**Background**

We supply input devices to builders of remote-controlled machines and virtual-reality rigs. Their engineers travel with a laptop and want to feel what the machine feels. Desktop force-feedback devices don't fit in a bag pocket. We need a pocket haptic joystick: a miniature delta mechanism with three translations that folds flat into its own base, is opened by hand, and pushes back at the fingertips.

**Goals**

- Folded, with the handle off, it fits within 80 x 85 x 4 mm.
- It weighs no more than 35 g.
- The handle lifts at least 45 mm from the folded state, and moves at least 10 mm to every side at 40 mm of lift.
- Between 30 and 45 mm of lift it pushes up on the fingers with 0.1 N beyond its own weight, in pulses of up to a second.
- The fingers can move it freely at any time. Free play at the handle stays under 1 mm in that band.
- Let go without power, it stays up at 25 mm of lift or more.
- A careless pull takes the handle off at less than 2 N, before the mechanism is harmed.

**Constraints**

- Power and data come through one stock USB-C lead, 5 V and at most 3 A. The socket is part of the product.
- It is used indoors, on a desk or in the hand. The surfaces that are held stay below 48 °C, the ISO 13732-1 limit for ten minutes of contact.
- The electronics can be replaced without scrapping the mechanism.
- We expect to sell 100 a year. It is a premium product: feel and thinness come before cost, but the cost must suit a small series.
- The maker is a small workshop for fine sheet work and electronics. No mould or press tool can be paid off at this volume, and one person assembles each unit by hand.

# The design

## What 4 mm and 0.1 N ask for

Thickness rules everything. Drive, electronics, USB-C socket and three folded legs share 4 mm. The force is small, so friction and weight count as much as thrust: knob and legs alone take 0.021 N at the handle.

For 45 mm of lift, two equal arms at 75° need 45 / (2 × sin 75°) = 23.3 mm each. I take 27 mm, which lifts 2 × 27 × sin 75° = 52.2 mm. Shoulders and wrists both lie 6 mm from the centre, so the equal arms fold exactly flat.

## Choosing what fits in the height

| Choice | Option | Result at the brief's limits |
|---|---|---|
| Joints | Pins in eyes | A 0.5 mm pin with 0.3 mm round it makes a 1.1 mm eye. Two stacked elbows need 2.2 mm, but only 1.75 mm is left over the sliders' magnets |
| | **Film hinges in laminates** | Both elbows in 1.23 mm, without play |
| Drive | 4 mm gear motors | Fill the whole height, with no room for a floor, and resist the fingers |
| | **Magnet sliders over flat coils** | 1.5 mm magnet over a 0.5 mm coil, no gearing friction |
| Handle | Screwed on | Doesn't let go, so a careless pull goes into the hinges |
| | **Held by a magnet** | Comes off for the pocket, and under a careless pull |

The stack is then: bottom sheet 0.1, tape 0.05, board with coils 0.5, track liner 0.05, slider shoe 0.05, magnet 1.5, glue allowance 0.025 and folded leg 1.225, together 3.5 mm. The base is 70 x 75 mm. The mechanism's centre sits 5.5 mm right of the base's centre, because one leg points squarely left and its channel runs 37.5 mm out.

## Turning a flat slide into lift

Each slider runs radially and turns its lower arm through an 8.7 mm link and a 7.2 mm crank. It travels 10.2 mm between flat and 75°. At 75° the link stands at 67°, where it would jam only above a friction of 1 / tan 67° = 0.42. PTFE liners under the shoe and over the wings give about 0.1.

The upper arm is a parallelogram on film hinges, which keeps the platform level. It sways until the 0.6 mm inner skins of bar and stub butt at 58°.

## Thrust against need

Each track has two oval coils in series, wound against each other. Their centres lie at radii of 16.5 and 29.7 mm, outside the magnet's run from 17.6 to 27.8 mm, because the eyes give no thrust. I estimate 0.28 N/A at 46°, and at least 0.19 N/A from 20 to 65°.

| Arm | Lift | Handle per mm of slider | Upward force at 0.95 A, before friction |
|---|---|---|---|
| 34° | 30 mm | 5.8 mm | 3 × 0.24 / 5.8 = 0.12 N |
| 46° | 39 mm | 3.75 mm | 3 × 0.27 / 3.75 = 0.22 N |
| 56° | 45 mm | 2.6 mm | 3 × 0.24 / 2.6 = 0.28 N |

At 34° the films carry the weight. At 56° weight, films and friction leave about 0.17 N. The peak current can be held for about a second and a half. The continuous 0.35 A gives 0.08 N at 46°, or 0.06 N beyond the weight, before friction.

## Hinges that also hold the handle up

The leg's films are set hot at their angles for a 46° arm, so they act as springs and carry the handle below about 37°. In folding, the crank film works hardest. It turns by 85° (1.49 rad) over 1.26 mm of 0.05 mm film: 0.025 × 1.49 / 1.26 = 3 % strain, which is close to what PET springs back from. Its gap is therefore the widest, 1.6 mm.

Folded, a 3 mm magnet in the centre holds the platform, and a steel dot in each arm sits over the rim of the slider's magnet. The coils can't open the folded unit; the hand pulls it up by the knob.

## Materials for a hundred a year

Nearly everything is flat sheet, so one laser replaces most tooling. Hinged plies are pressed flat in panels on two dowels and then cut free as one part, so the laser sets the hinge gaps and link lengths.

| Pieces | Material | Process and what it asks |
|---|---|---|
| Base layers, centre block, skins, backs, spacers, soles, caps | Phenolic laminate, 0.1 to 1.55 mm | Laser-cut; plain outlines, features right through |
| Hinge films | PET, 0.038 and 0.05 mm | Bands pressed between skins; all but the bars' set hot |
| Coil cover, shoes; board tape | PET film; polyester tape | Laser-cut |
| Liners | PTFE, 0.05 and 0.15 mm | Laser-cut; shut in by windows, not glued |
| Bottom sheet | Aluminium 1050-H14, 0.1 mm | Laser-cut, black anodised |
| Keeper, arm dots | Stainless steel 430 | Laser-cut; must be magnetic |
| Locating pins | Stainless steel 303 | Turned, chamfered at one end |
| Sensor board | FR4, six layers | Routed, with windows for the coils |
| Knob | Resin | Printed hollow with 0.8 mm walls and two drain holes, polished |

Bought parts are the magnets, coil pairs and socket.

## Power, sensing and heat without a moving wire

The coils stand still and the magnets move, so no cable crosses a joint. A Hall sensor beyond each end of a track reads the slider's place. The 3.16 mm socket shell is sunk 0.65 mm below the board's top and fits under the cover, which has no notch. The filler stands 0.15 mm behind it, against a hard push of the plug.

At the continuous current each pair makes 0.35² × 4.8 = 0.59 W. The bottom sheet spreads this. A guard, which the controller can't overrule, cuts the drives when a thermistor passes 44 °C.

## Building it, and getting back in

1. Solder the socket to the board and set the coils in its windows.
2. Stack bottom sheet, frame, tape, board, coil cover, track liners and side rail. Two 3 mm dowels line up all of these but the frame and the liners. Beforehand, measure the sliders' wings, the liners and the sheets round them, and from rails cut in several measured thicknesses pick the one that leaves the wings 0.06 mm of play, within 0.02 mm.
3. Lay in the sliders with their links and push them outward, so that the upper rail layers pass over the drive plates. Add filler, backing and cover.
4. Bond in the centre with the lower arms, and pin the arms.
5. Glue the parallelograms on a flat plate, bond their tabs to the lower ones, and pin them.
6. Set the knob on.

The bottom sheet and tape peel off. The board then drops out with coils and socket, and the track liners can be changed.

## Verdicts and weak spots

| Target | Verdict |
|---|---|
| 80 x 85 x 4 mm folded | Met: 70 x 75 x 3.5 mm |
| 35 g | 30 g estimated; to be tested by weighing |
| 45 mm of lift | Met: 52.2 mm |
| 10 mm to every side at 40 mm | Met: arms stay between 35 and 64°, and the 16.2 mm bars sway by asin(10 / 16.2) = 38°, short of their stop at 58° |
| 0.1 N pulses, 30 to 45 mm | 0.12 N before friction at 30 mm with the handle in the middle, estimated; to be tested, also off-centre |
| Moved freely by the fingers | No self-locking gear; feel to be tested |
| Play under 1 mm | 0.7 mm off-centre estimated; still to be measured on a built unit. The wings' 0.06 mm gives 0.23 mm up and down and about 0.4 mm sideways in the middle. With the handle 10 mm to the side at 45 mm of lift, the arms stand at up to 71°, and each millimetre at the wings would move it 9.6 mm sideways and 3.7 mm in height, together 10.3 mm, or 11 mm with the slider's tilt. That makes 11 × 0.06 = 0.7 mm, and 11 × 0.08 = 0.9 mm with a rail 0.02 mm too thick; 0.12 mm at the wings would give 1.3 mm. With so little play, errors in sheet thickness could jam the sliders, so each unit's side rail is matched to its measured shoes and soles, and to the liners and the sheets round them. This costs assembly time |
| Stays up at 25 mm | About 32 mm expected; to be tested, also after long storage folded, as the films creep and may then carry less. If too little lift is left, they must be thicker, with gaps wider in proportion, so that folding strains them no more |
| Handle off below 2 N, mechanism unharmed | 1.4 N estimated; to be tested. A pull against the top stop bends the crank film sharply and may leave a slight set, so the knob's magnet must let go before that, which a pull test has to show before release |
| USB-C, 5 V, 3 A | 3 × 0.95 A plus 0.05 A is 2.9 A, but not yet shown to hold: without a limit, cold coils could draw up to 3 × 5 / 4.8 = 3.1 A. The controller must cap each pair at 0.95 A by its shunt |
| Below 48 °C | Guarded at 44 °C; to be tested |
| Replaceable electronics | Met: the 67 x 72 mm board drops out through the frame's 67.4 x 72.4 mm window |
| Cost | Not costed, so still open: parts prices and assembly hours for 100 a year have to be worked out before release |

I accept these trade-offs:

- Near the folded state the feedback is faint and the position reading coarse, as the slider-crank nears its dead centre.
- Only films hold the elbow tabs level. I estimate that the handle gives 0.3 mm at the continuous force and 1 mm at peak, which the sensors don't see.
- The bonded legs can't be repaired.
- A 6.5 mm plug lifts the rear edge 6.5 / 2 − 1.58 = 1.7 mm off the table.

design.py (build123d, millimetres) builds the pieces and their assembly, and ends with product, the parts list, where each made piece names the folder of its shop programs. Its other words: bodies: what moves as one, the first standing still; joins: how the copies of a body hold; joints: a tree, each at 0 in the pose drawn; stops: copies that meet at the end of a range; loops: pins that close a linkage; cables: drawn only; order: each copy with the way it comes from, and how far; show: about six seconds of the product at work; slings: cloth or cord fast to two bodies; yearly: how many are made in a year; spec: the ratings, loads, sizes and flows of such a product; aside: pushed off its place meanwhile; drives: what moves each axis; tools: tool points with their payload.

FILE: design.py
import math

from build123d import *


# Sheet stock
SKIN = 0.2
FILM, THICK_FILM = 0.038, 0.05
CORE = 0.075  # between the skins: the film, with sheet adhesive on each side
BOND = 0.025  # under a laminate; on the other sheets the dry adhesive is cut with them and counts with their thickness
LAMINATE = 2 * SKIN + CORE
SPACER, CAP = 0.25, 0.5
SIDE_SKIN, BACK_T = 0.1, 0.6  # most of a side's thickness lies inside its film, as the lever of the sway's stop
SOLE, SHOE = 0.3, 0.05
FIT, PLAY, RUN = 0.05, 0.2, 0.3  # across a seat that lines hinges up, across any other glued seat, and across a running fit

# Base, layer by layer from below
BASE_X, BASE_Y = 70, 75
BOTTOM_T, BOARD_T, TAPE, COIL_COVER_T, RAIL_LINER_T, TOP_RAIL_T = 0.1, 0.5, 0.05, 0.05, 0.15, 0.2
WING_PLAY = 0.06  # between the two liners; each unit's side rail is picked to leave it, within 0.02, as off-centre the handle plays 11 times as much
SIDE_RAIL_T = SHOE + SOLE + WING_PLAY
FILLER_T, BACKING_T, COVER_T = 1.2, 0.64, SKIN
Z_BOARD = BOTTOM_T + TAPE  # the board lies against the coil cover, so that its tolerance goes into the pliant sheet below and leaves the tracks flat
Z_COIL_COVER = Z_BOARD + BOARD_T
Z_FLOOR = Z_COIL_COVER + COIL_COVER_T
Z_RAIL_LINER = Z_FLOOR + SIDE_RAIL_T
Z_TOP_RAIL = Z_RAIL_LINER + RAIL_LINER_T
Z_FILLER = Z_TOP_RAIL + TOP_RAIL_T
Z_BACKING = Z_FILLER + FILLER_T
Z_COVER = Z_BACKING + BACKING_T
CENTRE_X = 5.5
LEG_ANGLES = (180, 300, 60)
CHANNEL_W, CHANNEL_END = 16, 37.5
DOWEL_D, DOWEL_X, DOWEL_Y = 3, 2.9, 17.3
DOWELS = [(DOWEL_X, DOWEL_Y), (DOWEL_X, -DOWEL_Y)]

# Links, from hinge to hinge
HUB_R = 6  # shoulders and wrists, from the centre
ARM_L = 27  # lower and upper arm alike, so that they fold flat
CRANK_L, LINK_L = 7.2, 8.7  # the link stands at 67 degrees at most, so the slider jams only above a friction of 0.4; its liners give 0.1
STUB_L = 5.4
BAR_L = ARM_L - 2 * STUB_L
BAR_PITCH = 15
ARM_ANGLE, ARM_ANGLE_MAX = 46, 75  # above the base: as it stands, and at the slider's inner stop

# Hinges: the free length of film between the skins
GAP, BAR_GAP, FOOT_GAP, ELBOW_GAP, CRANK_GAP = 0.6, 0.7, 0.8, 1.2, 1.6
ROOT_LAP, LEAF_LAP = 1.2, 1.6  # a laminate's one sheet of film is left as a band across each hinge, bonded this far into both links; between the bands adhesive joins the skins

# Plates of a leg, measured from their hinges
ARM_W, CAP_FROM, CAP_TO = 12.5, 4.2, 22.5
DRIVE_W, PLATE_FROM = 11.1, 0.8
SLIDER_L, MAGNET_AT, MAGNET_D, MAGNET_T = 11.5, 5.9, 10, 1.5
WING_W = 13.2
TRACK_W = DRIVE_W + 2 * RUN
STRIP_L, TAB_L = 3.8, 3.9
STRIP_W = BAR_PITCH - CORE - 2 * (BACK_T + BOND)
NOTCH_W, NOTCH_DEEP, NICK_DEEP = 1.5, 0.4, 0.15
SCALLOP_D, SCALLOP_AT = 2.8, 9.2  # the hollows in the platform's corners, from its centre
BAR_DEEP = 1.8
TENON_W, TENON_AT = 2, 2.1
SPACER_BACK = 0.9  # the spacers stand back from the wrist
PIN_PITCH = 8.6
ARM_PIN_D, ARM_PIN_L, ARM_PIN_AT = 1.5, 1.7, 5.3
TAB_PIN_D, TAB_PIN_L, TAB_PIN_AT = 2, 1.2, 2.2
PIN_CHAMFER = 0.2
KEEPER_D, KEEPER_T = 6, LAMINATE + BOND  # flush with the platform's top
LOCK_D, LOCK_T = 3, 1.5  # holds the folded platform with 0.3 N against the films' 0.11 N
DOT_D, DOT_AT = 2, 17  # over the rim of the slider's magnet it holds the folded leg with 0.11 N against 0.06 N of weight and films

# Knob
KNOB_D, KNOB_H, KNOB_EDGE_R, KNOB_FOOT_R = 13, 31, 2, 0.6
NECK_D, NECK_R, BALL_D = 4.6, 6, 9.6
KNOB_WALL, KNOB_FLOOR = 0.8, 1  # hollow, so that it weighs 1 g with its magnet
DRAIN_D, DRAIN_PITCH = 3, 8.2
KNOB_MAGNET_D, KNOB_MAGNET_T = 3, 1  # lets go at 1.4 N; sideways the knob tips at 0.3 N on its ball, or slides off its flat seat at about 0.4 N, which spares the hinges
KNOB_SEAT_DEEP = KNOB_MAGNET_T + PLAY  # knob and magnet are glued standing on one steel plate, so their faces lie flush whatever their sizes
MAGNET_CHAMFER = 0.15

# The board under the tracks: coils, sensors and drivers
BOARD_X, BOARD_Y, BOARD_R = 67, 72, 2
COILS = ((16.5, 14.4, 104), (29.7, 12, 86))  # radius, length and turns of the two under each track; their eyes, where they give no thrust, lie beyond the magnet's run
COIL_W, COIL_SEAM_W = 16, 10  # across the track: the coils, and the epoxy that joins the two
WIRE_W, WIRE_T, TURN_PITCH, DECKS = 0.23, 0.09, 0.11, 2  # self-bonding flat copper wire, standing on edge in two decks
LEAD_TO, LEAD_POCKET_W = 9.6, 1.8  # from the track's axis to the end of each coil's lead, and the room for its solder
COIL_OHMS, VOLTS = 4.8, 5  # of the two in series
HALL_R, HALL_POCKET = (7.8, 37.4), (2.6, 6)  # on the track's axis, where the slider's side play doesn't count
THERMISTOR_AT, THERMISTOR_POCKET = (23.5, -9.8), (2.6, 1.8)  # beside each pair of coils
DRIVER_AT, DRIVER_POCKET = (23, 12.8), (11, 5.4)  # beside each track
LOGIC_AT, LOGIC_POCKET = (-21, 20), (21, 20)
GUARD_AT, GUARD_POCKET, POCKET_R = (-16.5, -25.5), (29, 13), 0.8
SOCKET_AT = (LOGIC_AT[0], BASE_Y / 2)  # its mouth is flush with the base's rear edge, so that any plug goes fully home
SOCKET_W, SOCKET_H, SOCKET_L, SOCKET_SUNK = 8.94, 3.16, 7.35, 0.65  # mid-mount: its shell reaches this far below the board's top, and lies within the base's thickness
SHELL_T, PLUG_DEEP, TONGUE_W, TONGUE_T, TONGUE_BACK = 0.3, 6.2, 6.69, 0.7, 0.5  # USB Type-C receptacle, with its opening of 8.34 x 2.56
LUG_PITCH, LUG_AT, LUG_L, LUG_DEEP = 11.24, (2.9, 6.9), 0.9, 0.45  # the shell's four legs, soldered in plated slots
LUGS, LUG_SLOT = [(side * LUG_PITCH / 2, -back) for side in (1, -1) for back in LUG_AT], (SHELL_T + RUN, LUG_L + RUN)
TAIL_AT, TAIL_L, TAIL_W, TAIL_T = (0.25, 0.75, 1.25, 1.75, 2.45, 3.25), 1.4, 0.2, 0.15  # its solder tails, to either side
TAILS = sorted(side * x for side in (1, -1) for x in TAIL_AT)
SOCKET_POCKET, SOCKET_STOP, BOARD_NOTCH_R = (13.4, 8.4), 1.4, 0.5  # room for legs and tails, the filler's bridge behind the shell, and the routed corners

# Heights of the hinge films
BLOCK = SHOE + MAGNET_T  # the folded arms lie on the sliders' magnets
Z_DRIVE = Z_FLOOR + SHOE + SOLE + BOND + LAMINATE / 2
Z_SHOULDER = Z_FLOOR + BLOCK + BOND + LAMINATE / 2
DROP = LAMINATE + BOND  # from the arm to its drive plate
RISE = LAMINATE + SPACER + BOND
Z_WRIST = Z_SHOULDER + RISE + 2 * ARM_L * math.sin(math.radians(ARM_ANGLE))


def slider_crank(arm_angle):
    """The link's slope, and the radius of its foot, at this angle of the lower arm. Folded, the link still slopes, so the slider never turns back."""
    c, s = math.cos(math.radians(arm_angle)), math.sin(math.radians(arm_angle))
    slope = math.asin((Z_SHOULDER + CRANK_L * s - DROP * c - Z_DRIVE) / LINK_L)
    return math.degrees(slope), HUB_R + CRANK_L * c + DROP * s + LINK_L * math.cos(slope)


LINK_ANGLE, FOOT_R = slider_crank(ARM_ANGLE)
FOOT_R_IN, FOOT_R_FLAT = slider_crank(ARM_ANGLE_MAX)[1], slider_crank(0)[1]
TRACK_FROM, TRACK_TO = FOOT_R_IN + FOOT_GAP / 2, FOOT_R_FLAT + SLIDER_L + RUN  # the outer end stays clear, so that the arm can lie flat
SLOT_FROM = TRACK_FROM - 1  # the slot runs on inward, for the link's foot
LINER_LAP = 0.6  # under the side rail, all round the wings' slot
LINER_FROM, LINER_TO, LINER_W = TRACK_FROM - LINER_LAP, TRACK_TO + LINER_LAP, WING_W + RUN + 2 * LINER_LAP
RAIL_LINER_LAP = 1  # on the side rail
RAIL_LINER_FROM, RAIL_LINER_TO, RAIL_LINER_W = SLOT_FROM - RAIL_LINER_LAP, TRACK_TO + RAIL_LINER_LAP, WING_W + RUN + 2 * RAIL_LINER_LAP

LEGS = [Pos(CENTRE_X, 0) * Rot(0, 0, angle) for angle in LEG_ANGLES]
ALONG, UPRIGHT = (Align.MIN, Align.CENTER), (Align.CENTER, Align.CENTER, Align.MIN)
ARM_HOLES = [(ARM_PIN_AT, side * PIN_PITCH / 2, ARM_PIN_D) for side in (1, -1)]
TAB_HOLES = [(TAB_PIN_AT, side * PIN_PITCH / 2, TAB_PIN_D) for side in (1, -1)]
MAGNET_POCKET = [(MAGNET_AT, 0, MAGNET_D + PLAY)]
SCALLOPS = [Vector(SCALLOP_AT, 0).rotate(Axis.Z, angle) for angle in (60, -60, 180)]


# Base

def hexagon(radius, width):
    """A triangle with its corners cut off: three edges of this width face the legs."""
    with BuildSketch(mode=Mode.PRIVATE) as outline:
        Polygon(*[Vector(radius, side * width / 2).rotate(Axis.Z, angle) for angle in (0, 120, 240) for side in (-1, 1)], align=None)
    return outline.sketch


def spokes(start, end, width):
    """One slot under each leg."""
    with BuildSketch(mode=Mode.PRIVATE) as slots:
        with Locations(*LEGS), Locations((start, 0)):
            Rectangle(end - start, width, align=ALONG)
    return slots.sketch


def socket_notch(margin=RUN / 2, radius=RUN / 2):
    """Room for the socket's shell, in the rear edge of every layer under the cover."""
    with BuildSketch(mode=Mode.PRIVATE) as notch:
        with Locations(SOCKET_AT):
            RectangleRounded(SOCKET_W + 2 * margin, 2 * (SOCKET_L + margin), radius)
    return notch.sketch


def coil_outline(margin=0):
    """A pair of oval coils and the seam between them, along a leg."""
    (inner, *_), (outer, *_) = COILS
    with BuildSketch(mode=Mode.PRIVATE) as outline:
        for radius, length, _ in COILS:
            with Locations((radius, 0)):
                SlotOverall(COIL_W + 2 * margin, length + 2 * margin, rotation=90)
        with Locations((inner, 0)):
            Rectangle(outer - inner, COIL_SEAM_W + 2 * margin, align=ALONG)
    return outline.sketch


def lead_pockets(start):
    """Room over the coils' leads, from this far beside the track's axis."""
    with BuildSketch(mode=Mode.PRIVATE) as pockets:
        with Locations(*LEGS), Locations(*[(radius, start) for radius, *_ in COILS]):
            RectangleRounded(LEAD_POCKET_W, LEAD_TO + 2 * PLAY - start, POCKET_R, align=(Align.CENTER, Align.MIN))
    return pockets.sketch


def reliefs():
    """Room for the board's parts between the tracks, and for the socket with its legs."""
    with BuildSketch(mode=Mode.PRIVATE) as pockets:
        with Locations(*LEGS), Locations(DRIVER_AT):
            RectangleRounded(*DRIVER_POCKET, POCKET_R)
        with Locations(LOGIC_AT):
            RectangleRounded(*LOGIC_POCKET, POCKET_R)
        with Locations(GUARD_AT):
            RectangleRounded(*GUARD_POCKET, POCKET_R)
        with Locations((SOCKET_AT[0], BOARD_Y / 2 + PLAY / 2)):
            RectangleRounded(*SOCKET_POCKET, POCKET_R, align=(Align.CENTER, Align.MAX))
        add(socket_notch())
    return pockets.sketch


def sensor_pockets():
    """Room under the top rail, for a Hall sensor beyond each end of a track and a thermistor beside it."""
    with BuildSketch(mode=Mode.PRIVATE) as pockets:
        with Locations(*LEGS), Locations(*[(radius, 0) for radius in HALL_R]):
            RectangleRounded(*HALL_POCKET, POCKET_R)
        with Locations(*LEGS), Locations(THERMISTOR_AT):
            RectangleRounded(*THERMISTOR_POCKET, POCKET_R)
    return pockets.sketch


def centre_seat():
    """The opening in the rails that locates the centre block."""
    return LEGS[0] * hexagon(HUB_R - GAP / 2 + FIT / 2, ARM_W + FIT / 2)


def base_layer(thickness, *openings):
    """A sheet of the base, with the two holes by which the layers are stacked on dowels."""
    with BuildPart() as layer:
        with BuildSketch():
            Rectangle(BASE_X, BASE_Y)
            with Locations(*DOWELS):
                Circle(DOWEL_D / 2, mode=Mode.SUBTRACT)
            for opening in openings:
                add(opening, mode=Mode.SUBTRACT)
        extrude(amount=thickness)
    return layer.part


def make_bottom_sheet():
    """Aluminium, which spreads the coils' heat over the whole underside."""
    return base_layer(BOTTOM_T, socket_notch())


def make_board_frame():
    """The board drops out through it, socket and all."""
    with BuildSketch() as window:
        RectangleRounded(BOARD_X + 2 * PLAY, BOARD_Y + 2 * PLAY, BOARD_R)
    return base_layer(TAPE + BOARD_T, window.sketch, socket_notch())


def board_layer(thickness):
    with BuildPart() as layer:
        with BuildSketch():
            RectangleRounded(BOARD_X, BOARD_Y, BOARD_R)
            with Locations(*DOWELS):
                Circle(DOWEL_D / 2, mode=Mode.SUBTRACT)
            add(socket_notch(radius=BOARD_NOTCH_R), mode=Mode.SUBTRACT)
        extrude(amount=thickness)
    return layer.part


def make_board_tape():
    """Polyester, with peelable adhesive on both faces: it insulates board and coils from the bottom sheet, and passes their heat on."""
    return board_layer(TAPE)


def board_blank():
    """The board's routed outline, with a window for each pair of coils."""
    with BuildPart() as blank:
        add(board_layer(BOARD_T))
        window = coil_outline(PLAY / 2)
        with BuildSketch(), Locations(*LEGS):
            add(window)
        extrude(amount=BOARD_T, mode=Mode.SUBTRACT)
    return blank.part


def make_sensor_board():
    """Six layers, with plated slots for the socket's legs."""
    with BuildPart() as board:
        add(board_blank())
        with BuildSketch(), Locations(SOCKET_AT), Locations(*LUGS):
            SlotOverall(*LUG_SLOT[::-1], rotation=90)
        extrude(amount=BOARD_T, mode=Mode.SUBTRACT)
    return board.part


def make_coil_pair():
    """Two air-core coils in series, wound against each other so that one pushes while the other pulls, and pressed to the board's thickness.
    They are set in their window with epoxy, which fills their eyes too, against a flat pad: their top lies flush with the board's and carries the track's liner."""
    with BuildPart() as pair:
        with BuildSketch():
            add(coil_outline())
            for radius, length, turns in COILS:
                winding = turns / DECKS * TURN_PITCH
                with Locations((radius, 0)):
                    SlotOverall(COIL_W - 2 * winding, length - 2 * winding, rotation=90, mode=Mode.SUBTRACT)
        extrude(amount=BOARD_T)
        with Locations(*[(radius, LEAD_TO, BOARD_T) for radius, *_ in COILS]):
            Box(WIRE_W, LEAD_TO - COIL_W / 2 + TURN_PITCH, WIRE_T, align=(Align.CENTER, Align.MAX, Align.MIN))
    return pair.part


def make_socket():
    """USB Type-C. Opens toward +y; its origin lies in its mouth, level with the board's top."""
    mouth = Plane.XZ.shift_origin((0, 0, SOCKET_H / 2 - SOCKET_SUNK))
    with BuildPart() as socket:
        with BuildSketch(mouth):
            SlotOverall(SOCKET_W, SOCKET_H)
        extrude(amount=SOCKET_L)
        with Locations(*[(0, -back) for back in LUG_AT]):
            Box(LUG_PITCH + SHELL_T, LUG_L, SHELL_T, align=UPRIGHT)
        with Locations(*LUGS):
            Box(SHELL_T, LUG_L, LUG_DEEP, align=(Align.CENTER, Align.CENTER, Align.MAX))
        with BuildSketch(mouth):
            SlotOverall(SOCKET_W - 2 * SHELL_T, SOCKET_H - 2 * SHELL_T)
        extrude(amount=PLUG_DEEP, mode=Mode.SUBTRACT)
        with BuildSketch(mouth.offset(TONGUE_BACK)):
            Rectangle(TONGUE_W, TONGUE_T)
        extrude(amount=PLUG_DEEP - TONGUE_BACK)
        with Locations(*[(x, -SOCKET_L) for x in TAILS]):
            Box(TAIL_W, TAIL_L, TAIL_T, align=(Align.CENTER, Align.MAX, Align.MIN))
    return socket.part


def make_coil_cover():
    """Insulates the board from the layers above it, and its windows keep the tracks' liners in place."""
    return base_layer(COIL_COVER_T, reliefs(), sensor_pockets(), lead_pockets(0), spokes(LINER_FROM - PLAY / 2, LINER_TO + PLAY / 2, LINER_W + PLAY))


def make_track_liner():
    """The floor that a slider runs on: PTFE, shut in between board and side rail. With the board out, it is changed and the track cleaned from below."""
    return plate(LINER_FROM, LINER_TO, LINER_W, COIL_COVER_T)


def make_side_rail():
    """Guides the sliders' wings; the inner ends of its wide slots stop them before the legs straighten."""
    return base_layer(SIDE_RAIL_T, reliefs(), sensor_pockets(), lead_pockets(COIL_W / 2 - RUN), centre_seat(),
                      spokes(SLOT_FROM, TRACK_TO, TRACK_W), spokes(TRACK_FROM, TRACK_TO, WING_W + RUN))


def make_liner_frame():
    """Bonds the top rail to the side rail, and its windows keep the rails' liners in place."""
    return base_layer(RAIL_LINER_T, reliefs(), sensor_pockets(), centre_seat(), spokes(RAIL_LINER_FROM - PLAY / 2, RAIL_LINER_TO + PLAY / 2, RAIL_LINER_W + PLAY))


def make_rail_liner():
    """The ceiling that the wings run on when coils or link lift the slider: PTFE, shut in between side rail and top rail."""
    with BuildPart() as liner:
        add(plate(RAIL_LINER_FROM, RAIL_LINER_TO, RAIL_LINER_W, RAIL_LINER_T))
        add(plate(SLOT_FROM, TRACK_TO, TRACK_W, RAIL_LINER_T), mode=Mode.SUBTRACT)
    return liner.part


def make_top_rail():
    """Backs the liners over the wings, and keeps the sliders down."""
    return base_layer(TOP_RAIL_T, reliefs(), centre_seat(), spokes(SLOT_FROM, TRACK_TO, TRACK_W))


def make_filler():
    """It closes round the socket's shell, above the legs and tails, and backs it against a hard push of the plug."""
    with BuildSketch() as pockets:
        add(reliefs())
        with Locations(SOCKET_AT):
            Rectangle(LOGIC_POCKET[0], 2 * (SOCKET_L + SOCKET_STOP), mode=Mode.SUBTRACT)
    return base_layer(FILLER_T, pockets.sketch, socket_notch(), spokes(0, CHANNEL_END, CHANNEL_W))


def make_cover_backing():
    """Carries the thin cover across the board's pockets."""
    return base_layer(BACKING_T, socket_notch(), spokes(0, CHANNEL_END, CHANNEL_W))


def make_cover():
    return base_layer(COVER_T, spokes(0, CHANNEL_END, CHANNEL_W))


# Centre and platform

def hub_plate(radius, width, thickness, bore=0, scallops=()):
    with BuildPart() as hub:
        with BuildSketch():
            add(hexagon(radius, width))
            if bore:
                Circle(bore / 2, mode=Mode.SUBTRACT)
            for centre in scallops:
                with Locations(centre):
                    Circle(SCALLOP_D / 2, mode=Mode.SUBTRACT)
        extrude(amount=thickness)
    return hub.part


def make_centre_block():
    return hub_plate(HUB_R - GAP / 2, ARM_W, BLOCK, LOCK_D + PLAY)


def make_centre_skin():
    return hub_plate(HUB_R - GAP / 2, ARM_W, SKIN)


def make_platform_skin():
    return hub_plate(HUB_R - GAP / 2, STRIP_W, SKIN, KEEPER_D + PLAY, SCALLOPS)


def make_platform_spacer():
    """The keeper is bonded on it, and so it brings the knob's pull to the underside of the skins."""
    return hub_plate(HUB_R - SPACER_BACK, STRIP_W - 2 * SPACER_BACK, SPACER)


def shim(diameter, thickness):
    """A disc of magnetic steel."""
    with BuildPart() as disc:
        with BuildSketch():
            Circle(diameter / 2)
        extrude(amount=thickness)
    return disc.part


def make_keeper():
    """The knob's magnet holds on to it and centres itself over it; the lock's holds it when the platform is folded."""
    return shim(KEEPER_D, KEEPER_T)


# Slider, link and lower arm

def plate(start, end, width, thickness, holes=()):
    """A plate of a leg, placed from its hinge at x = 0; holes: (x, y, diameter)."""
    with BuildPart() as sheet:
        with BuildSketch():
            with Locations((start, 0)):
                Rectangle(end - start, width, align=ALONG)
            for x, y, diameter in holes:
                with Locations((x, y)):
                    Circle(diameter / 2, mode=Mode.SUBTRACT)
        extrude(amount=thickness)
    return sheet.part


def make_slider_shoe():
    """The slider runs on it, and it is the floor of the magnet's pocket."""
    return plate(FOOT_GAP / 2, SLIDER_L, WING_W, SHOE)


def make_slider_sole():
    return plate(FOOT_GAP / 2, SLIDER_L, WING_W, SOLE, MAGNET_POCKET)


def make_slider_skin():
    return plate(FOOT_GAP / 2, SLIDER_L, DRIVE_W, SKIN, MAGNET_POCKET)


def make_link_face():
    return plate(CRANK_GAP / 2, LINK_L - FOOT_GAP / 2, DRIVE_W, SKIN)


def make_drive_plate_skin():
    return plate(PLATE_FROM, CRANK_L - CRANK_GAP / 2, DRIVE_W, SKIN, ARM_HOLES)


def make_arm_skin():
    return plate(GAP / 2, ARM_L - ELBOW_GAP / 2, ARM_W, SKIN, ARM_HOLES)


def make_arm_spacer():
    return plate(CAP_FROM, CAP_TO, ARM_W, SPACER, [*ARM_HOLES, (DOT_AT, 0, DOT_D + PLAY)])


def make_arm_dot():
    """The slider's magnet holds the folded leg down by it."""
    return shim(DOT_D, SPACER)


def make_arm_cap():
    """Stiffens the arm, and fills the parallelogram's window when the leg is folded."""
    return plate(CAP_FROM, CAP_TO, ARM_W, CAP, ARM_HOLES)


def pin(hole, length):
    """Lines one laminate up on another while their glue is wet, and stays glued in, flush with the upper face."""
    with BuildPart() as dowel:
        Cylinder((hole - FIT) / 2, length, align=UPRIGHT)
        chamfer(dowel.edges().sort_by(Axis.Z)[0], PIN_CHAMFER)
    return dowel.part


def make_arm_pin():
    return pin(ARM_PIN_D, ARM_PIN_L)


# Elbow tab and parallelogram

def make_lower_tab_skin():
    return plate(ELBOW_GAP / 2, TAB_L, STRIP_W, SKIN, TAB_HOLES)


def make_tab_spacer():
    return plate(ELBOW_GAP / 2, TAB_L, STRIP_W, SPACER, TAB_HOLES)


def make_upper_tab_skin():
    return plate(GAP / 2, TAB_L, STRIP_W, SKIN, TAB_HOLES)


def make_tab_pin():
    return pin(TAB_PIN_D, TAB_PIN_L)


def make_strip_skin():
    with BuildPart() as skin:
        add(plate(GAP / 2, STRIP_L, STRIP_W, SKIN))
        with BuildSketch():
            with Locations((GAP / 2, 0)):
                Rectangle(2 * NOTCH_DEEP, NOTCH_W)
            with Locations((STRIP_L, 0)):
                Rectangle(2 * NICK_DEEP, NOTCH_W)
        extrude(amount=SKIN, mode=Mode.SUBTRACT)
    return skin.part


def make_strip_spacer():
    """Lies under a cross strip, flush with its free edge; its two tenons carry the stubs, which close on the strip's ends."""
    with BuildPart() as spacer:
        with BuildSketch():
            with Locations((SPACER_BACK, 0)):
                Rectangle(STRIP_L - SPACER_BACK, STRIP_W, align=ALONG)
            with Locations((TENON_AT, 0)):
                Rectangle(TENON_W, BAR_PITCH + CORE + 2 * SIDE_SKIN)
            with Locations((STRIP_L, 0)):
                Rectangle(2 * NICK_DEEP, NOTCH_W, mode=Mode.SUBTRACT)
        extrude(amount=SPACER)
    return spacer.part


def stub(thickness):
    """The end of a parallelogram's side, on edge beside the cross strip and flush with its top."""
    with BuildPart() as skin:
        add(plate(GAP / 2, STUB_L - BAR_GAP / 2, BAR_DEEP, thickness))
        with BuildSketch():
            with Locations((TENON_AT, BAR_DEEP / 2 - LAMINATE - BOND - SPACER / 2)):
                Rectangle(TENON_W + FIT, SPACER + PLAY)
        extrude(amount=thickness, mode=Mode.SUBTRACT)
    return skin.part


def make_stub_skin():
    return stub(SIDE_SKIN)


def make_stub_back():
    return stub(BACK_T)


def make_bar_skin():
    return plate(BAR_GAP / 2, BAR_L - BAR_GAP / 2, BAR_DEEP, SIDE_SKIN)


def make_bar_back():
    """The thick inner skins of bar and stub butt at 58 degrees and stop the sway. A newton at the knob then pulls the film with 75 to 85 MPa."""
    return plate(BAR_GAP / 2, BAR_L - BAR_GAP / 2, BAR_DEEP, BACK_T)


# Hinge films. holes: (x, y, diameter) from the hinge, negative on the root's side; window: the width of an opening across the gap
SHOULDER_FILM = dict(thickness=FILM, width=ARM_W, gap=GAP, angle=ARM_ANGLE)
FOOT_FILM = dict(thickness=THICK_FILM, width=DRIVE_W, gap=FOOT_GAP, angle=LINK_ANGLE, holes=[(-x, y, diameter) for x, y, diameter in MAGNET_POCKET])
CRANK_FILM = dict(thickness=THICK_FILM, width=DRIVE_W, gap=CRANK_GAP, angle=ARM_ANGLE + LINK_ANGLE, holes=[(-CRANK_L + x, y, diameter) for x, y, diameter in ARM_HOLES])
LOWER_ELBOW_FILM = dict(thickness=FILM, width=DRIVE_W, gap=ELBOW_GAP, angle=ARM_ANGLE, holes=TAB_HOLES)
STRIP_FILM = dict(thickness=FILM, width=STRIP_W, gap=GAP, angle=ARM_ANGLE, holes=[(-x, y, diameter) for x, y, diameter in TAB_HOLES], window=NOTCH_W)
WRIST_FILM = dict(STRIP_FILM, holes=[(HUB_R - centre.X, centre.Y, SCALLOP_D) for centre in SCALLOPS[:2]])
BAR_FILM = dict(thickness=THICK_FILM, width=BAR_DEEP, gap=BAR_GAP, angle=0)


def bend_radius(gap, angle):
    return gap / 2 / math.tan(math.radians(angle / 2))


def hinge_film(thickness, width, gap, angle, holes=(), window=0):
    """A film as it bends in its gap: the root lies along -x, the leaf is turned up by the angle."""
    root, leaf = Pos(-gap / 2 - ROOT_LAP, 0), Rot(0, -angle, 0)
    with BuildPart() as film:
        with BuildLine() as path:
            FilletPolyline(root.position, (0, 0, 0), (leaf * Pos(gap / 2 + LEAF_LAP, 0)).position, radius=bend_radius(gap, angle))
        with BuildSketch(Plane.YZ.offset(root.position.X)):
            Rectangle(width, thickness)
        sweep(path=path.wire())
        for x, y, diameter in holes:
            with Locations(leaf * Pos(x, y) if x > 0 else (x, y)):
                Cylinder(diameter / 2, 2 * thickness, mode=Mode.SUBTRACT)
        if window:
            with Locations(Rot(0, 0, 180), leaf):
                Box(gap / 2 + NOTCH_DEEP, window, gap, align=(*ALONG, Align.CENTER), mode=Mode.SUBTRACT)
    return film.part


def make_shoulder_film():
    return hinge_film(**SHOULDER_FILM)


def make_foot_film():
    return hinge_film(**FOOT_FILM)


def make_crank_film():
    return hinge_film(**CRANK_FILM)


def make_lower_elbow_film():
    return hinge_film(**LOWER_ELBOW_FILM)


def make_strip_film():
    """Hinges a cross strip to the tab."""
    return hinge_film(**STRIP_FILM)


def make_wrist_film():
    return hinge_film(**WRIST_FILM)


def make_bar_film():
    return plate(-BAR_GAP / 2 - ROOT_LAP, BAR_GAP / 2 + LEAF_LAP, BAR_DEEP, THICK_FILM)


# Knob and magnets

def knob_section(inset, floor):
    """Half the knob's section, this far inside its skin: the barrel, and three arcs above it, each tangent to the next."""
    ball = Vector(0, KNOB_H - BALL_D / 2)
    neck_x, edge_x = NECK_D / 2 + NECK_R, KNOB_D / 2 - KNOB_EDGE_R
    neck = Vector(neck_x, ball.Y - math.sqrt((BALL_D / 2 + NECK_R) ** 2 - neck_x ** 2))
    edge = Vector(edge_x, neck.Y - math.sqrt((KNOB_EDGE_R + NECK_R) ** 2 - (neck_x - edge_x) ** 2))
    shoulder, throat = (neck + (centre - neck).normalized() * (NECK_R + inset) for centre in (edge, ball))
    barrel, crown = Vector(KNOB_D / 2 - inset, edge.Y), Vector(0, KNOB_H - inset)
    with BuildSketch(Plane.XZ, mode=Mode.PRIVATE) as section:
        with BuildLine():
            Polyline(crown, (0, floor), (barrel.X, floor), barrel)
            RadiusArc(barrel, shoulder, inset - KNOB_EDGE_R)
            RadiusArc(shoulder, throat, NECK_R + inset)
            RadiusArc(throat, crown, inset - BALL_D / 2)
        make_face()
    return section.sketch


def make_knob():
    with BuildPart() as knob:
        revolve(knob_section(0, 0), Axis.Z)
        fillet(knob.faces().sort_by(Axis.Z)[0].edges(), KNOB_FOOT_R)
        revolve(knob_section(KNOB_WALL, KNOB_FLOOR), Axis.Z, mode=Mode.SUBTRACT)
        Cylinder((KNOB_MAGNET_D + PLAY) / 2 + KNOB_WALL, KNOB_SEAT_DEEP + KNOB_WALL, align=UPRIGHT)
        Cylinder((KNOB_MAGNET_D + PLAY) / 2, KNOB_SEAT_DEEP, align=UPRIGHT, mode=Mode.SUBTRACT)
        with GridLocations(DRAIN_PITCH, 0, 2, 1):
            Cylinder(DRAIN_D / 2, KNOB_SEAT_DEEP + KNOB_WALL, align=UPRIGHT, mode=Mode.SUBTRACT)
    return knob.part


def magnet(diameter, height):
    """A plated neodymium disc, magnetised through its thickness."""
    with BuildPart() as disc:
        Cylinder(diameter / 2, height, align=UPRIGHT)
        chamfer(disc.edges().filter_by(GeomType.CIRCLE), MAGNET_CHAMFER)
    return disc.part


def make_slider_magnet():
    """North up in all three. Grade N48SH: at 80 C it bears 1000 kA/m, against the 850 of its own field and the coils'."""
    return magnet(MAGNET_D, MAGNET_T)


def make_knob_magnet():
    """North up: set on the folded platform, it weakens the lock's pull, so that the base's own weight is enough to open it."""
    return magnet(KNOB_MAGNET_D, KNOB_MAGNET_T)


def make_lock_magnet():
    """North down."""
    return magnet(LOCK_D, LOCK_T)


# Places in a leg: each has its origin on a hinge, x along the link and z = 0 in the middle of the film
BACK, OVER = Rot(0, 0, 180), Rot(180, 0, 0)
SHOULDER = Pos(HUB_R, 0, Z_SHOULDER)
ARM = SHOULDER * Rot(0, -ARM_ANGLE, 0)
DRIVE_PLATE = ARM * Pos(0, 0, -DROP)
CRANK = DRIVE_PLATE * Pos(CRANK_L, 0)
LINK = CRANK * Rot(0, ARM_ANGLE + LINK_ANGLE, 0)
SLIDER = Pos(FOOT_R, 0, Z_DRIVE)
ELBOW = ARM * Pos(ARM_L, 0)
LOWER_TAB = ELBOW * Rot(0, ARM_ANGLE, 0)
UPPER_TAB = LOWER_TAB * Pos(0, 0, RISE)
WRIST_STRIP = Pos(HUB_R, 0, Z_WRIST) * Rot(0, ARM_ANGLE, 0)
ELBOW_STRIP = WRIST_STRIP * Pos(ARM_L, 0) * BACK
STRIPS = (ELBOW_STRIP, WRIST_STRIP)
STUBS = [strip * Pos(0, side * BAR_PITCH / 2, (LAMINATE - BAR_DEEP) / 2) * Rot(90, 0, 0)
         for strip, side in ((ELBOW_STRIP, 1), (ELBOW_STRIP, -1), (WRIST_STRIP, -1), (WRIST_STRIP, 1))]  # lower left and right, upper left and right
INWARD = (1, -1, -1, 1)  # the side of each stub's film, along its z, that faces the cross strip
CORNERS = [stub * Pos(STUB_L, 0) for stub in STUBS[:2]] + [stub * Pos(STUB_L + BAR_L, 0) for stub in STUBS[:2]]
CENTRE = LEGS[0] * Pos(0, 0, Z_SHOULDER)
PLATFORM = LEGS[0] * Pos(0, 0, Z_WRIST)

# Places of the sheets about a film
ABOVE = Pos(0, 0, CORE / 2)
SKINS = Pos(0, 0, -LAMINATE / 2), ABOVE
ON_TOP = Pos(0, 0, LAMINATE / 2)
BENEATH = Pos(0, 0, -LAMINATE / 2 - BOND - SPACER)


def in_legs(piece, *places):
    """Copies at these places in each leg, leg by leg."""
    return [leg * place * piece for leg in LEGS for place in places]


def skins(piece, *places):
    """The two skins of a laminate at these places in each leg."""
    return in_legs(piece, *[place * side for place in places for side in SKINS])


def side_skins(piece, thickness, inward, places):
    """The inner (1) or outer (-1) skin of a parallelogram's sides, at these places in each leg."""
    return in_legs(piece, *[place * (ABOVE if side == inward else Pos(0, 0, -CORE / 2 - thickness)) for place, side in zip(places, INWARD)])

if __name__ == "__main__":
    centre_skin, platform_skin = make_centre_skin(), make_platform_skin()
    assembly = Compound(children=[
        Pos(0, 0, 0) * make_bottom_sheet(),  # Bottom sheet-1
        Pos(0, 0, BOTTOM_T) * make_board_frame(),  # Board frame-1
        Pos(0, 0, BOTTOM_T) * make_board_tape(),  # Board tape-1
        Pos(0, 0, Z_BOARD) * make_sensor_board(),  # Sensor board-1
        *in_legs(make_coil_pair(), Pos(0, 0, Z_BOARD)),  # Coil pair
        Pos(*SOCKET_AT, Z_COIL_COVER) * make_socket(),  # Supply socket-1
        Pos(0, 0, Z_COIL_COVER) * make_coil_cover(),  # Coil cover-1
        *in_legs(make_track_liner(), Pos(0, 0, Z_COIL_COVER)),  # Track liner
        Pos(0, 0, Z_FLOOR) * make_side_rail(),  # Side rail-1
        Pos(0, 0, Z_RAIL_LINER) * make_liner_frame(),  # Liner frame-1
        *in_legs(make_rail_liner(), Pos(0, 0, Z_RAIL_LINER)),  # Rail liner
        Pos(0, 0, Z_TOP_RAIL) * make_top_rail(),  # Top rail-1
        Pos(0, 0, Z_FILLER) * make_filler(),  # Filler-1
        Pos(0, 0, Z_BACKING) * make_cover_backing(),  # Cover backing-1
        Pos(0, 0, Z_COVER) * make_cover(),  # Cover-1
        LEGS[0] * Pos(0, 0, Z_FLOOR) * make_centre_block(),  # Centre block-1
        LEGS[0] * Pos(0, 0, Z_FLOOR) * make_lock_magnet(),  # Lock magnet-1
        *[CENTRE * side * centre_skin for side in SKINS],  # Centre skin
        *in_legs(make_slider_shoe(), Pos(FOOT_R, 0, Z_FLOOR)),  # Slider shoe
        *in_legs(make_slider_sole(), Pos(FOOT_R, 0, Z_FLOOR + SHOE)),  # Slider sole
        *skins(make_slider_skin(), SLIDER),  # Slider skin
        *in_legs(make_slider_magnet(), Pos(FOOT_R + MAGNET_AT, 0, Z_FLOOR + SHOE)),  # Slider magnet
        *in_legs(make_foot_film(), SLIDER * BACK),  # Foot film
        *skins(make_link_face(), LINK),  # Link face
        *in_legs(make_crank_film(), CRANK * OVER),  # Crank film
        *skins(make_drive_plate_skin(), DRIVE_PLATE),  # Drive plate skin
        *in_legs(make_shoulder_film(), SHOULDER),  # Shoulder film
        *skins(make_arm_skin(), ARM),  # Arm skin
        *in_legs(make_arm_spacer(), ARM * ON_TOP),  # Arm spacer
        *in_legs(make_arm_dot(), ARM * ON_TOP * Pos(DOT_AT, 0)),  # Arm dot
        *in_legs(make_arm_cap(), ARM * ON_TOP * Pos(0, 0, SPACER)),  # Arm cap
        *in_legs(make_arm_pin(), *[ARM * ON_TOP * Pos(x, y, SPACER + CAP - ARM_PIN_L) for x, y, _ in ARM_HOLES]),  # Arm pin
        *in_legs(make_lower_elbow_film(), ELBOW * OVER),  # Lower elbow film
        *skins(make_lower_tab_skin(), LOWER_TAB),  # Lower tab skin
        *in_legs(make_tab_spacer(), LOWER_TAB * ON_TOP),  # Tab spacer
        *skins(make_upper_tab_skin(), UPPER_TAB),  # Upper tab skin
        *in_legs(make_tab_pin(), *[UPPER_TAB * ON_TOP * Pos(x, y, -TAB_PIN_L) for x, y, _ in TAB_HOLES]),  # Tab pin
        *in_legs(make_strip_film(), UPPER_TAB * BACK),  # Strip film
        *in_legs(make_wrist_film(), WRIST_STRIP * BACK * OVER),  # Wrist film
        *skins(make_strip_skin(), *STRIPS),  # Strip skin
        *in_legs(make_strip_spacer(), *[strip * BENEATH for strip in STRIPS]),  # Strip spacer
        *side_skins(make_stub_back(), BACK_T, 1, STUBS),  # Stub back
        *side_skins(make_stub_skin(), SIDE_SKIN, -1, STUBS),  # Stub skin
        *in_legs(make_bar_film(), *[corner * Pos(0, 0, -THICK_FILM / 2) for corner in CORNERS]),  # Bar film
        *side_skins(make_bar_back(), BACK_T, 1, CORNERS[:2]),  # Bar back
        *side_skins(make_bar_skin(), SIDE_SKIN, -1, CORNERS[:2]),  # Bar skin
        *[PLATFORM * side * platform_skin for side in SKINS],  # Platform skin
        PLATFORM * BENEATH * make_platform_spacer(),  # Platform spacer-1
        PLATFORM * ON_TOP * Pos(0, 0, -KEEPER_T) * make_keeper(),  # Keeper-1
        PLATFORM * ON_TOP * make_knob(),  # Knob-1
        PLATFORM * ON_TOP * make_knob_magnet(),  # Knob magnet-1
    ])


# The product: what the pieces are, what holds them, how they move and how they go together

UP, DOWN = (0, 0, 1), (0, 0, -1)
TRAVEL = [FOOT_R_IN - FOOT_R, FOOT_R_FLAT - FOOT_R]  # from the inner stop to the folded state
FOLD_MIN, FOLD_MAX = -10, 90  # an elbow's or wrist's film, from flat; these have no stops of their own
SWAY_MAX = math.ceil(2 * math.degrees(math.atan(BAR_GAP / 2 / (CORE / 2 + BACK_T))))  # a parallelogram, to either side
LINK_ANGLE_MIN, LINK_ANGLE_MAX = slider_crank(0)[0], slider_crank(ARM_ANGLE_MAX)[0]
SHOULDER_RANGE = [-ARM_ANGLE, ARM_ANGLE_MAX - ARM_ANGLE]
FOOT_RANGE = [LINK_ANGLE - LINK_ANGLE_MAX, LINK_ANGLE - LINK_ANGLE_MIN]
CRANK_RANGE = [ARM_ANGLE + LINK_ANGLE - ARM_ANGLE_MAX - LINK_ANGLE_MAX, ARM_ANGLE + LINK_ANGLE - LINK_ANGLE_MIN]
ELBOW_RANGE, WRIST_RANGE = [ARM_ANGLE - FOLD_MAX, ARM_ANGLE - FOLD_MIN], [FOLD_MIN - ARM_ANGLE, FOLD_MAX - ARM_ANGLE]
CORNER_RANGE = [-SWAY_MAX, SWAY_MAX]
FORCE_CONSTANT = 0.19  # newtons an ampere, the least from 20 to 65 degrees of the arm; it is 0.28 at 46, and fades to 0.13 when folded and 0.07 at the inner stop
RATED_AMPS, PEAK_AMPS = 0.35, 0.95  # in a pair of coils: 19 degrees of warming for good, and a second and a half at the full supply


def made(material, finish, *names, **more):
    return {name: {"folder": name.lower().replace(" ", "_"), "material": material, "finish": finish, **more} for name in names}


def neodymium(diameter, height):
    """A bought disc magnet, of 7.5 g/cm3."""
    return {"bought": f"MAGNET {diameter}x{height}", "finish": "nickel", "grams": round(0.0075 * math.pi / 4 * diameter ** 2 * height, 2)}


def point(place):
    return [round(v, 6) for v in place.position]


def way(place, x, y, z):
    return [round(v, 9) for v in (place * Pos(x, y, z)).position - place.position]


def glued(*stack):
    """Each sheet of a stack is bonded to the next."""
    return [[a, b, "glue"] for a, b in zip(stack, stack[1:])]


def put(copies, direction=UP, travel=15):
    return {"put": [copies] if isinstance(copies, str) else list(copies), "from": list(direction), "travel": travel}


def numbered(piece, first, count):
    return [f"{piece}-{first + k}" for k in range(count)]


class Leg:
    """One leg's copies, bodies, hinges and steps of assembly."""

    def __init__(self, index):
        self.index, self.tag, self.place = index, "ABC"[index], LEGS[index]
        self.left, self.right = way(self.place, 0, -1, 0), way(self.place, 0, 1, 0)
        self.slider = [self.one("Slider shoe"), self.one("Slider sole"), *self.some("Slider skin", 2)]
        self.link, self.plate = self.some("Link face", 2), self.some("Drive plate skin", 2)
        self.arm = [*self.some("Arm skin", 2), self.one("Arm spacer"), self.one("Arm cap")]
        self.tab = [*self.some("Lower tab skin", 2), self.one("Tab spacer"), *self.some("Upper tab skin", 2)]
        self.spacers, self.strips, self.strip_films = self.some("Strip spacer", 2), self.some("Strip skin", 4), [self.one("Strip film"), self.one("Wrist film")]
        self.bar_films = self.some("Bar film", 4)
        self.bars = list(zip(self.some("Bar back", 2), self.some("Bar skin", 2)))
        self.stubs = list(zip(self.some("Stub back", 4), self.some("Stub skin", 4)))

    def some(self, piece, count):
        return numbered(piece, self.index * count + 1, count)

    def one(self, piece):
        return self.some(piece, 1)[0]

    def body(self, name):
        return name if name in ("base", "platform") else f"{name} {self.tag}"

    def normal(self, place):
        return way(self.place * place, 0, 0, 1)

    def bodies(self):
        return {self.body(name): copies for name, copies in {
            "slider": [*self.slider, self.one("Slider magnet"), self.one("Foot film")],
            "link": self.link,
            "arm": [*self.plate, *self.arm, *self.some("Arm pin", 2), self.one("Arm dot"), self.one("Crank film"), self.one("Lower elbow film")],
            "tab": [*self.tab, *self.some("Tab pin", 2), self.strip_films[0]],
            "elbow strip": [self.spacers[0], *self.strips[:2], *self.stubs[0], *self.stubs[1], *self.bar_films[:2]],
            "left bar": [*self.bars[0], self.bar_films[2]],
            "right bar": [*self.bars[1], self.bar_films[3]],
            "wrist strip": [self.spacers[1], *self.strips[2:], *self.stubs[2], *self.stubs[3], self.strip_films[1]]}.items()}

    def joins(self):
        stacks = [self.slider, self.link, self.plate + self.arm, self.tab, *self.bars, [self.one("Arm dot"), self.arm[1]],
                  [self.spacers[0], *self.strips[:2]], [self.spacers[1], *self.strips[2:]], [self.one("Slider magnet"), self.slider[1]],
                  [self.slider[2], self.one("Foot film"), self.link[0]], [self.plate[1], self.one("Crank film"), self.link[1]],
                  ["Centre skin-1", self.one("Shoulder film"), self.arm[0]], [self.arm[0], self.one("Lower elbow film"), self.tab[0]],
                  [self.tab[3], self.strip_films[0], self.strips[0]], [self.strips[2], self.strip_films[1], "Platform skin-1"],
                  *([copy, self.arm[3]] for copy in self.some("Arm pin", 2)), *([copy, self.tab[2]] for copy in self.some("Tab pin", 2))]
        for k, stub in enumerate(self.stubs):
            stacks += [[self.spacers[k // 2], *stub, self.spacers[k // 2]], [stub[0], self.strips[2 * (k // 2) + 1]], [stub[0], self.bar_films[k], self.bars[k % 2][0]]]
        return [join for stack in stacks for join in glued(*stack)]

    def hinges(self):
        """All ten film hinges: name, the two links, place, axis, range and film. They follow the sliders."""
        square = self.normal(WRIST_STRIP)
        rows = [("shoulder", "base", "arm", SHOULDER, self.left, SHOULDER_RANGE, self.one("Shoulder film")),
                ("foot", "slider", "link", SLIDER, self.left, FOOT_RANGE, self.one("Foot film")),
                ("crank", "arm", "link", CRANK, self.left, CRANK_RANGE, self.one("Crank film")),
                ("lower elbow", "arm", "tab", ELBOW, self.left, ELBOW_RANGE, self.one("Lower elbow film")),  # the two elbows share the fold of the leg
                ("upper elbow", "tab", "elbow strip", UPPER_TAB, self.left, ELBOW_RANGE, self.strip_films[0]),
                ("lower left corner", "elbow strip", "left bar", CORNERS[0], square, CORNER_RANGE, self.bar_films[0]),
                ("lower right corner", "elbow strip", "right bar", CORNERS[1], square, CORNER_RANGE, self.bar_films[1]),
                ("upper left corner", "left bar", "wrist strip", CORNERS[2], square, CORNER_RANGE, self.bar_films[2]),
                ("upper right corner", "right bar", "wrist strip", CORNERS[3], square, CORNER_RANGE, self.bar_films[3]),
                ("wrist", "wrist strip", "platform", WRIST_STRIP, self.left, WRIST_RANGE, self.strip_films[1])]
        return {name: {"name": f"{name} {self.tag}", "type": "hinge", "on": self.body(on), "moves": self.body(moves), "at": point(self.place * place), "axis": axis,
                       "range": swing, "flexes": film} for name, on, moves, place, axis, swing, film in rows}

    def closing(self):
        """The hinges that close a loop: the slider-crank, the parallelogram and, but for the first leg, the delta."""
        return ["crank", "upper right corner"] + ["wrist"] * (self.index > 0)

    def joints(self):
        slide = {"name": self.body("slider"), "type": "slide", "on": "base", "moves": self.body("slider"), "at": point(self.place * SLIDER), "axis": way(self.place, 1, 0, 0), "range": TRAVEL}
        return [slide] + [hinge for name, hinge in self.hinges().items() if name not in self.closing()]

    def loops(self):
        """A wrist's film bears on both sides of its window, which keeps the platform level."""
        webs = [point(self.place * WRIST_STRIP * Pos(0, side * (STRIP_W + NOTCH_W) / 4)) for side in (1, -1)]
        return [{"between": [hinge["on"], hinge["moves"]], "at": at, "axis": hinge["axis"]}
                for name, hinge in self.hinges().items() if name in self.closing() for at in (webs if name == "wrist" else [hinge["at"]])]

    def webs(self):
        """The film of a closing hinge is a web that is bonded to both links and folds between them."""
        return [[hinge["flexes"], hinge["on"], hinge["moves"]] for name, hinge in self.hinges().items() if name in self.closing()]

    def stops(self):
        """The slider's wings meet the end of their slot; to each side, one bar butts on its upper stub and the other on its lower one."""
        return [{"joint": self.body("slider"), "at": TRAVEL[0], "between": [self.slider[1], "Side rail-1"]},
                {"joint": self.body("lower right corner"), "at": -SWAY_MAX, "between": [self.bars[1][0], self.stubs[3][0]]},
                {"joint": self.body("lower right corner"), "at": SWAY_MAX, "between": [self.bars[0][0], self.stubs[2][0]]}]

    def drive_copies(self):
        return [*self.slider, *self.link, *self.plate, self.one("Slider magnet"), self.one("Foot film"), self.one("Crank film")]

    def drive_laminate(self):
        """The magnet is glued into its closed pocket on the bench, before the slider meets its track."""
        return {"group": self.body("drive"), "steps": [
            *(put(sheet) for sheet in self.slider[:3]), put(self.one("Foot film")), put(self.slider[3]),
            put(self.link[0], self.left), put(self.one("Crank film"), self.left), put(self.link[1], self.normal(LINK)),
            put(self.plate[0], self.left), put(self.plate[1], self.normal(ARM)), put(self.one("Slider magnet"))]}

    def lower_laminate(self):
        return [put(self.arm[0], self.left), put(self.one("Lower elbow film")), *(put(sheet, self.normal(ARM)) for sheet in (*self.arm[1:3], self.one("Arm dot"), self.arm[3])),
                put(self.tab[0], DOWN, 3), put(self.tab[1]), put(self.tab[2])]

    def side(self, k):
        """A bar with a stub hinged to each end."""
        inward, outward = (self.right, self.left)[::-1 if k else 1]
        return {"group": f"side {self.tag}{k + 1}", "steps": [
            put(self.bars[k][0]), put(self.bar_films[k::2], outward), put(self.bars[k][1], outward),
            put([stub[0] for stub in self.stubs[k::2]], inward), put([stub[1] for stub in self.stubs[k::2]], outward)]}

    def upper_laminate(self):
        square = self.normal(WRIST_STRIP)
        return [put(self.strips[2], self.left), put(self.strips[3], square), put(self.spacers[1], way(self.place * WRIST_STRIP, 1, 0, 0)),
                put(f"@side {self.tag}1", self.left, 1), put(self.spacers[0], self.right), put(f"@side {self.tag}2", self.right, 1),
                put(self.strips[0], square), put(self.strip_films[0]), put(self.strips[1], square), put(self.tab[3], DOWN), put(self.tab[4])]


def sliders(a, b, c, seconds):
    return {"move": {"slider A": a, "slider B": b, "slider C": c}, "seconds": seconds}


def by_hand(arm_angle, seconds):
    """The hand presses or pulls the knob, and the arms move the sliders."""
    return {"move": {f"shoulder {tag}": arm_angle - ARM_ANGLE for tag in "ABC"}, "seconds": seconds}


legs = [Leg(index) for index in range(3)]
pushed_out = {copy: way(leg.place, TRAVEL[1], 0, 0) for leg in legs for copy in leg.drive_copies()}  # the sliders, so that the rails' slots pass the drive plates
product = {
    "name": "Fold-flat delta haptic joystick",
    "yearly": 100,
    "pieces": {
        **made("phenolic laminate", "#1e1e20 plastic", "Board frame", "Side rail", "Liner frame", "Top rail", "Filler", "Cover backing", "Cover", "Centre block", "Centre skin",
               "Slider sole", "Slider skin", "Link face", "Drive plate skin", "Arm skin", "Arm spacer", "Arm cap", "Lower tab skin", "Tab spacer", "Upper tab skin",
               "Strip skin", "Strip spacer", "Stub back", "Stub skin", "Bar back", "Bar skin", "Platform skin", "Platform spacer"),
        **made("PET", "#a8681a plastic", "Foot film", "Crank film", "Shoulder film", "Lower elbow film", "Strip film", "Wrist film", "Bar film", flexible=True),
        **made("PET", "#1e1e20 plastic", "Board tape", "Coil cover", "Slider shoe"),
        **made("PTFE", "#1e1e20 plastic", "Track liner", "Rail liner"),
        **made("aluminium 1050-H14", "black anodised aluminium", "Bottom sheet"),
        **made("FR4", "black plastic", "Sensor board"),
        **made("stainless steel 303", "stainless steel", "Arm pin", "Tab pin"),
        **made("stainless steel 430", "stainless steel", "Keeper", "Arm dot"),
        **made("resin", "#efeee6 plastic", "Knob"),
        "Supply socket": {"bought": "USB-C socket, 16 pin, mid-mount, four through-hole legs, 5 A", "finish": "stainless steel", "material": "stainless steel 304", "grams": 0.7},
        "Coil pair": {"bought": f"air-core voice coil pair, self-bonded flat wire, {sum(turns for *_, turns in COILS)} turns, {COIL_OHMS} ohms, {VOLTS} V DC",
                      "finish": "copper", "material": "copper", "grams": 1.1},
        "Slider magnet": neodymium(MAGNET_D, MAGNET_T),  # N48SH
        "Lock magnet": neodymium(LOCK_D, LOCK_T),  # N42
        "Knob magnet": neodymium(KNOB_MAGNET_D, KNOB_MAGNET_T)},  # N35
    "bodies": {"base": ["Bottom sheet-1"], **{name: copies for leg in legs for name, copies in leg.bodies().items()},
               "platform": ["Platform skin-1", "Platform skin-2", "Platform spacer-1", "Keeper-1", "Knob-1", "Knob magnet-1"]},
    "joins": [*glued("Board frame-1", "Coil cover-1", "Side rail-1", "Liner frame-1", "Top rail-1", "Filler-1", "Cover backing-1", "Cover-1"),
              *glued("Board frame-1", "Bottom sheet-1", "Board tape-1", "Sensor board-1", "Coil cover-1"),  # peelable, so that the board comes out from below
              *glued("Coil cover-1", "Centre block-1", "Centre skin-1", "Centre skin-2"), *glued("Lock magnet-1", "Centre block-1"),
              *glued("Platform spacer-1", "Platform skin-1", "Platform skin-2"), *glued("Keeper-1", "Platform spacer-1"),
              *glued("Knob magnet-1", "Knob-1"), ["Knob magnet-1", "Keeper-1", "magnet"],
              *([copy, "Sensor board-1", kind] for copy in numbered("Coil pair", 1, 3) for kind in ("glue", "solder")),
              ["Supply socket-1", "Sensor board-1", "solder"], *(join for leg in legs for join in leg.joins())],
    "joints": [joint for leg in legs for joint in leg.joints()],
    "loops": [loop for leg in legs for loop in leg.loops()],  # closed by film hinges, not by pins
    "slings": [web for leg in legs for web in leg.webs()],
    # Outward the sliders meet no stop: their travel ends as the arms lie down. Folded, the lock magnet keeps the platform, and each slider's magnet its leg
    "stops": [stop for leg in legs for stop in leg.stops()],
    # At 20, 30, 46 and 65 degrees of the arms the three give 0.019, 0.037, 0.080 and 0.12 N rated at the knob, and 2.7 times that at peak, less 2 to 28 % of friction.
    # Below 37 degrees the films carry the knob and the legs, 0.021 N. Toward the folded state the slider-crank nears its dead centre: the hand folds and opens it
    "drives": [{"joint": leg.body("slider"), "by": [leg.one("Coil pair"), leg.one("Slider magnet")], "rated": round(FORCE_CONSTANT * RATED_AMPS, 3),
                "peak": round(FORCE_CONSTANT * PEAK_AMPS, 3), "speed": 200, "brake": False} for leg in legs],
    "tools": [{"on": "Platform skin-2", "at": point(PLATFORM * ON_TOP), "payload_kg": 0.01}],
    # Electrics. A standard USB-C lead from the host plugs into socket J1 in the rear edge; U14 guards its data and CC lines against static. No wire crosses a joint.
    #   5 V, 3 A at peak and 0.45 A for good: from the four VBUS contacts of J1 through the 3.5 A fuse F1 to a plane of the board. The controller reads on the CC lines what the host can give.
    #   3.3 V, 50 mA: from regulator U2, for the controller U1, the Hall sensors and the guard.
    #   Coils: the pairs of legs A, B, C (4.8 ohms, 0.95 A at peak) lie in the board's windows, with both leads soldered to its lands L1, L2, L3, on the 1.8 A bridges U3, U4, U5.
    #   Sensors: Hall sensors U6 to U11, one beyond each end of a track, and a shunt under each bridge, on the controller's analogue inputs; a thermistor beside each pair of coils, on U13.
    #   Stop: there is no button and no brake; pulling the cable cuts all three drives, and so does the guard, U12 and U13. The controller reaches their sleep line only through a resistor, and can't overrule it.
    #   Heat: the bottom sheet spreads it, and it leaves through both faces of the base. The guard holds each pair of coils to 0.75 W over ten seconds, and each thermistor to 44 C, so the underside stays under 48 C.
    "cables": [],
    # Each laminate is pressed flat in its panel on two dowels, cut free as one part, and set hot to the working angle. The steps list its plies as they then lie
    # The sides are glued on with their top edges and the cross strips on one flat plate, which sets the four hinges of a parallelogram parallel
    "order": [{"group": "electrics", "steps": [put("Sensor board-1"), put("Supply socket-1"), put(numbered("Coil pair", 1, 3))]},
              put("Bottom sheet-1"), put("Board frame-1"), put("Board tape-1"), put("@electrics"), put("Coil cover-1"), put(numbered("Track liner", 1, 3)), put("Side rail-1"),
              *(leg.drive_laminate() for leg in legs), put([f"@drive {leg.tag}" for leg in legs]),
              *({**put(sheet), "aside": pushed_out} for sheet in ("Liner frame-1", numbered("Rail liner", 1, 3), "Top rail-1")),
              put("Filler-1"), put("Cover backing-1"), put("Cover-1"),
              {"group": "lower laminate", "steps": [put("Centre block-1"), put("Lock magnet-1"), put("Centre skin-1"), put(numbered("Shoulder film", 1, 3)), put("Centre skin-2"),
                                                    *(step for leg in legs for step in leg.lower_laminate())]},
              put("@lower laminate", travel=30), *(put(leg.some("Arm pin", 2), leg.normal(ARM), 4) for leg in legs),
              *(leg.side(k) for leg in legs for k in range(2)),
              {"group": "upper laminate", "steps": [put("Platform spacer-1"), put("Platform skin-1"), put(numbered("Wrist film", 1, 3)), put("Platform skin-2"), put("Keeper-1"),
                                                    *(step for leg in legs for step in leg.upper_laminate())]},
              put("@upper laminate", travel=30), put(numbered("Tab pin", 1, 6), UP, 4),
              {"group": "handle", "steps": [put("Knob-1"), put("Knob magnet-1", DOWN)]}, put("@handle")],
    "show": [by_hand(2, 1.2), by_hand(ARM_ANGLE, 0.9), sliders(-3, -3, -3, 0.8),
             sliders(0, -3, -3, 1), sliders(-3, 0, -3, 0.8), sliders(-3, -3, 0, 0.8), sliders(0, 0, 0, 0.8)],
    "spec": {"size": [BASE_X, BASE_Y, None], "volts": VOLTS,
             "grams": 30},
}
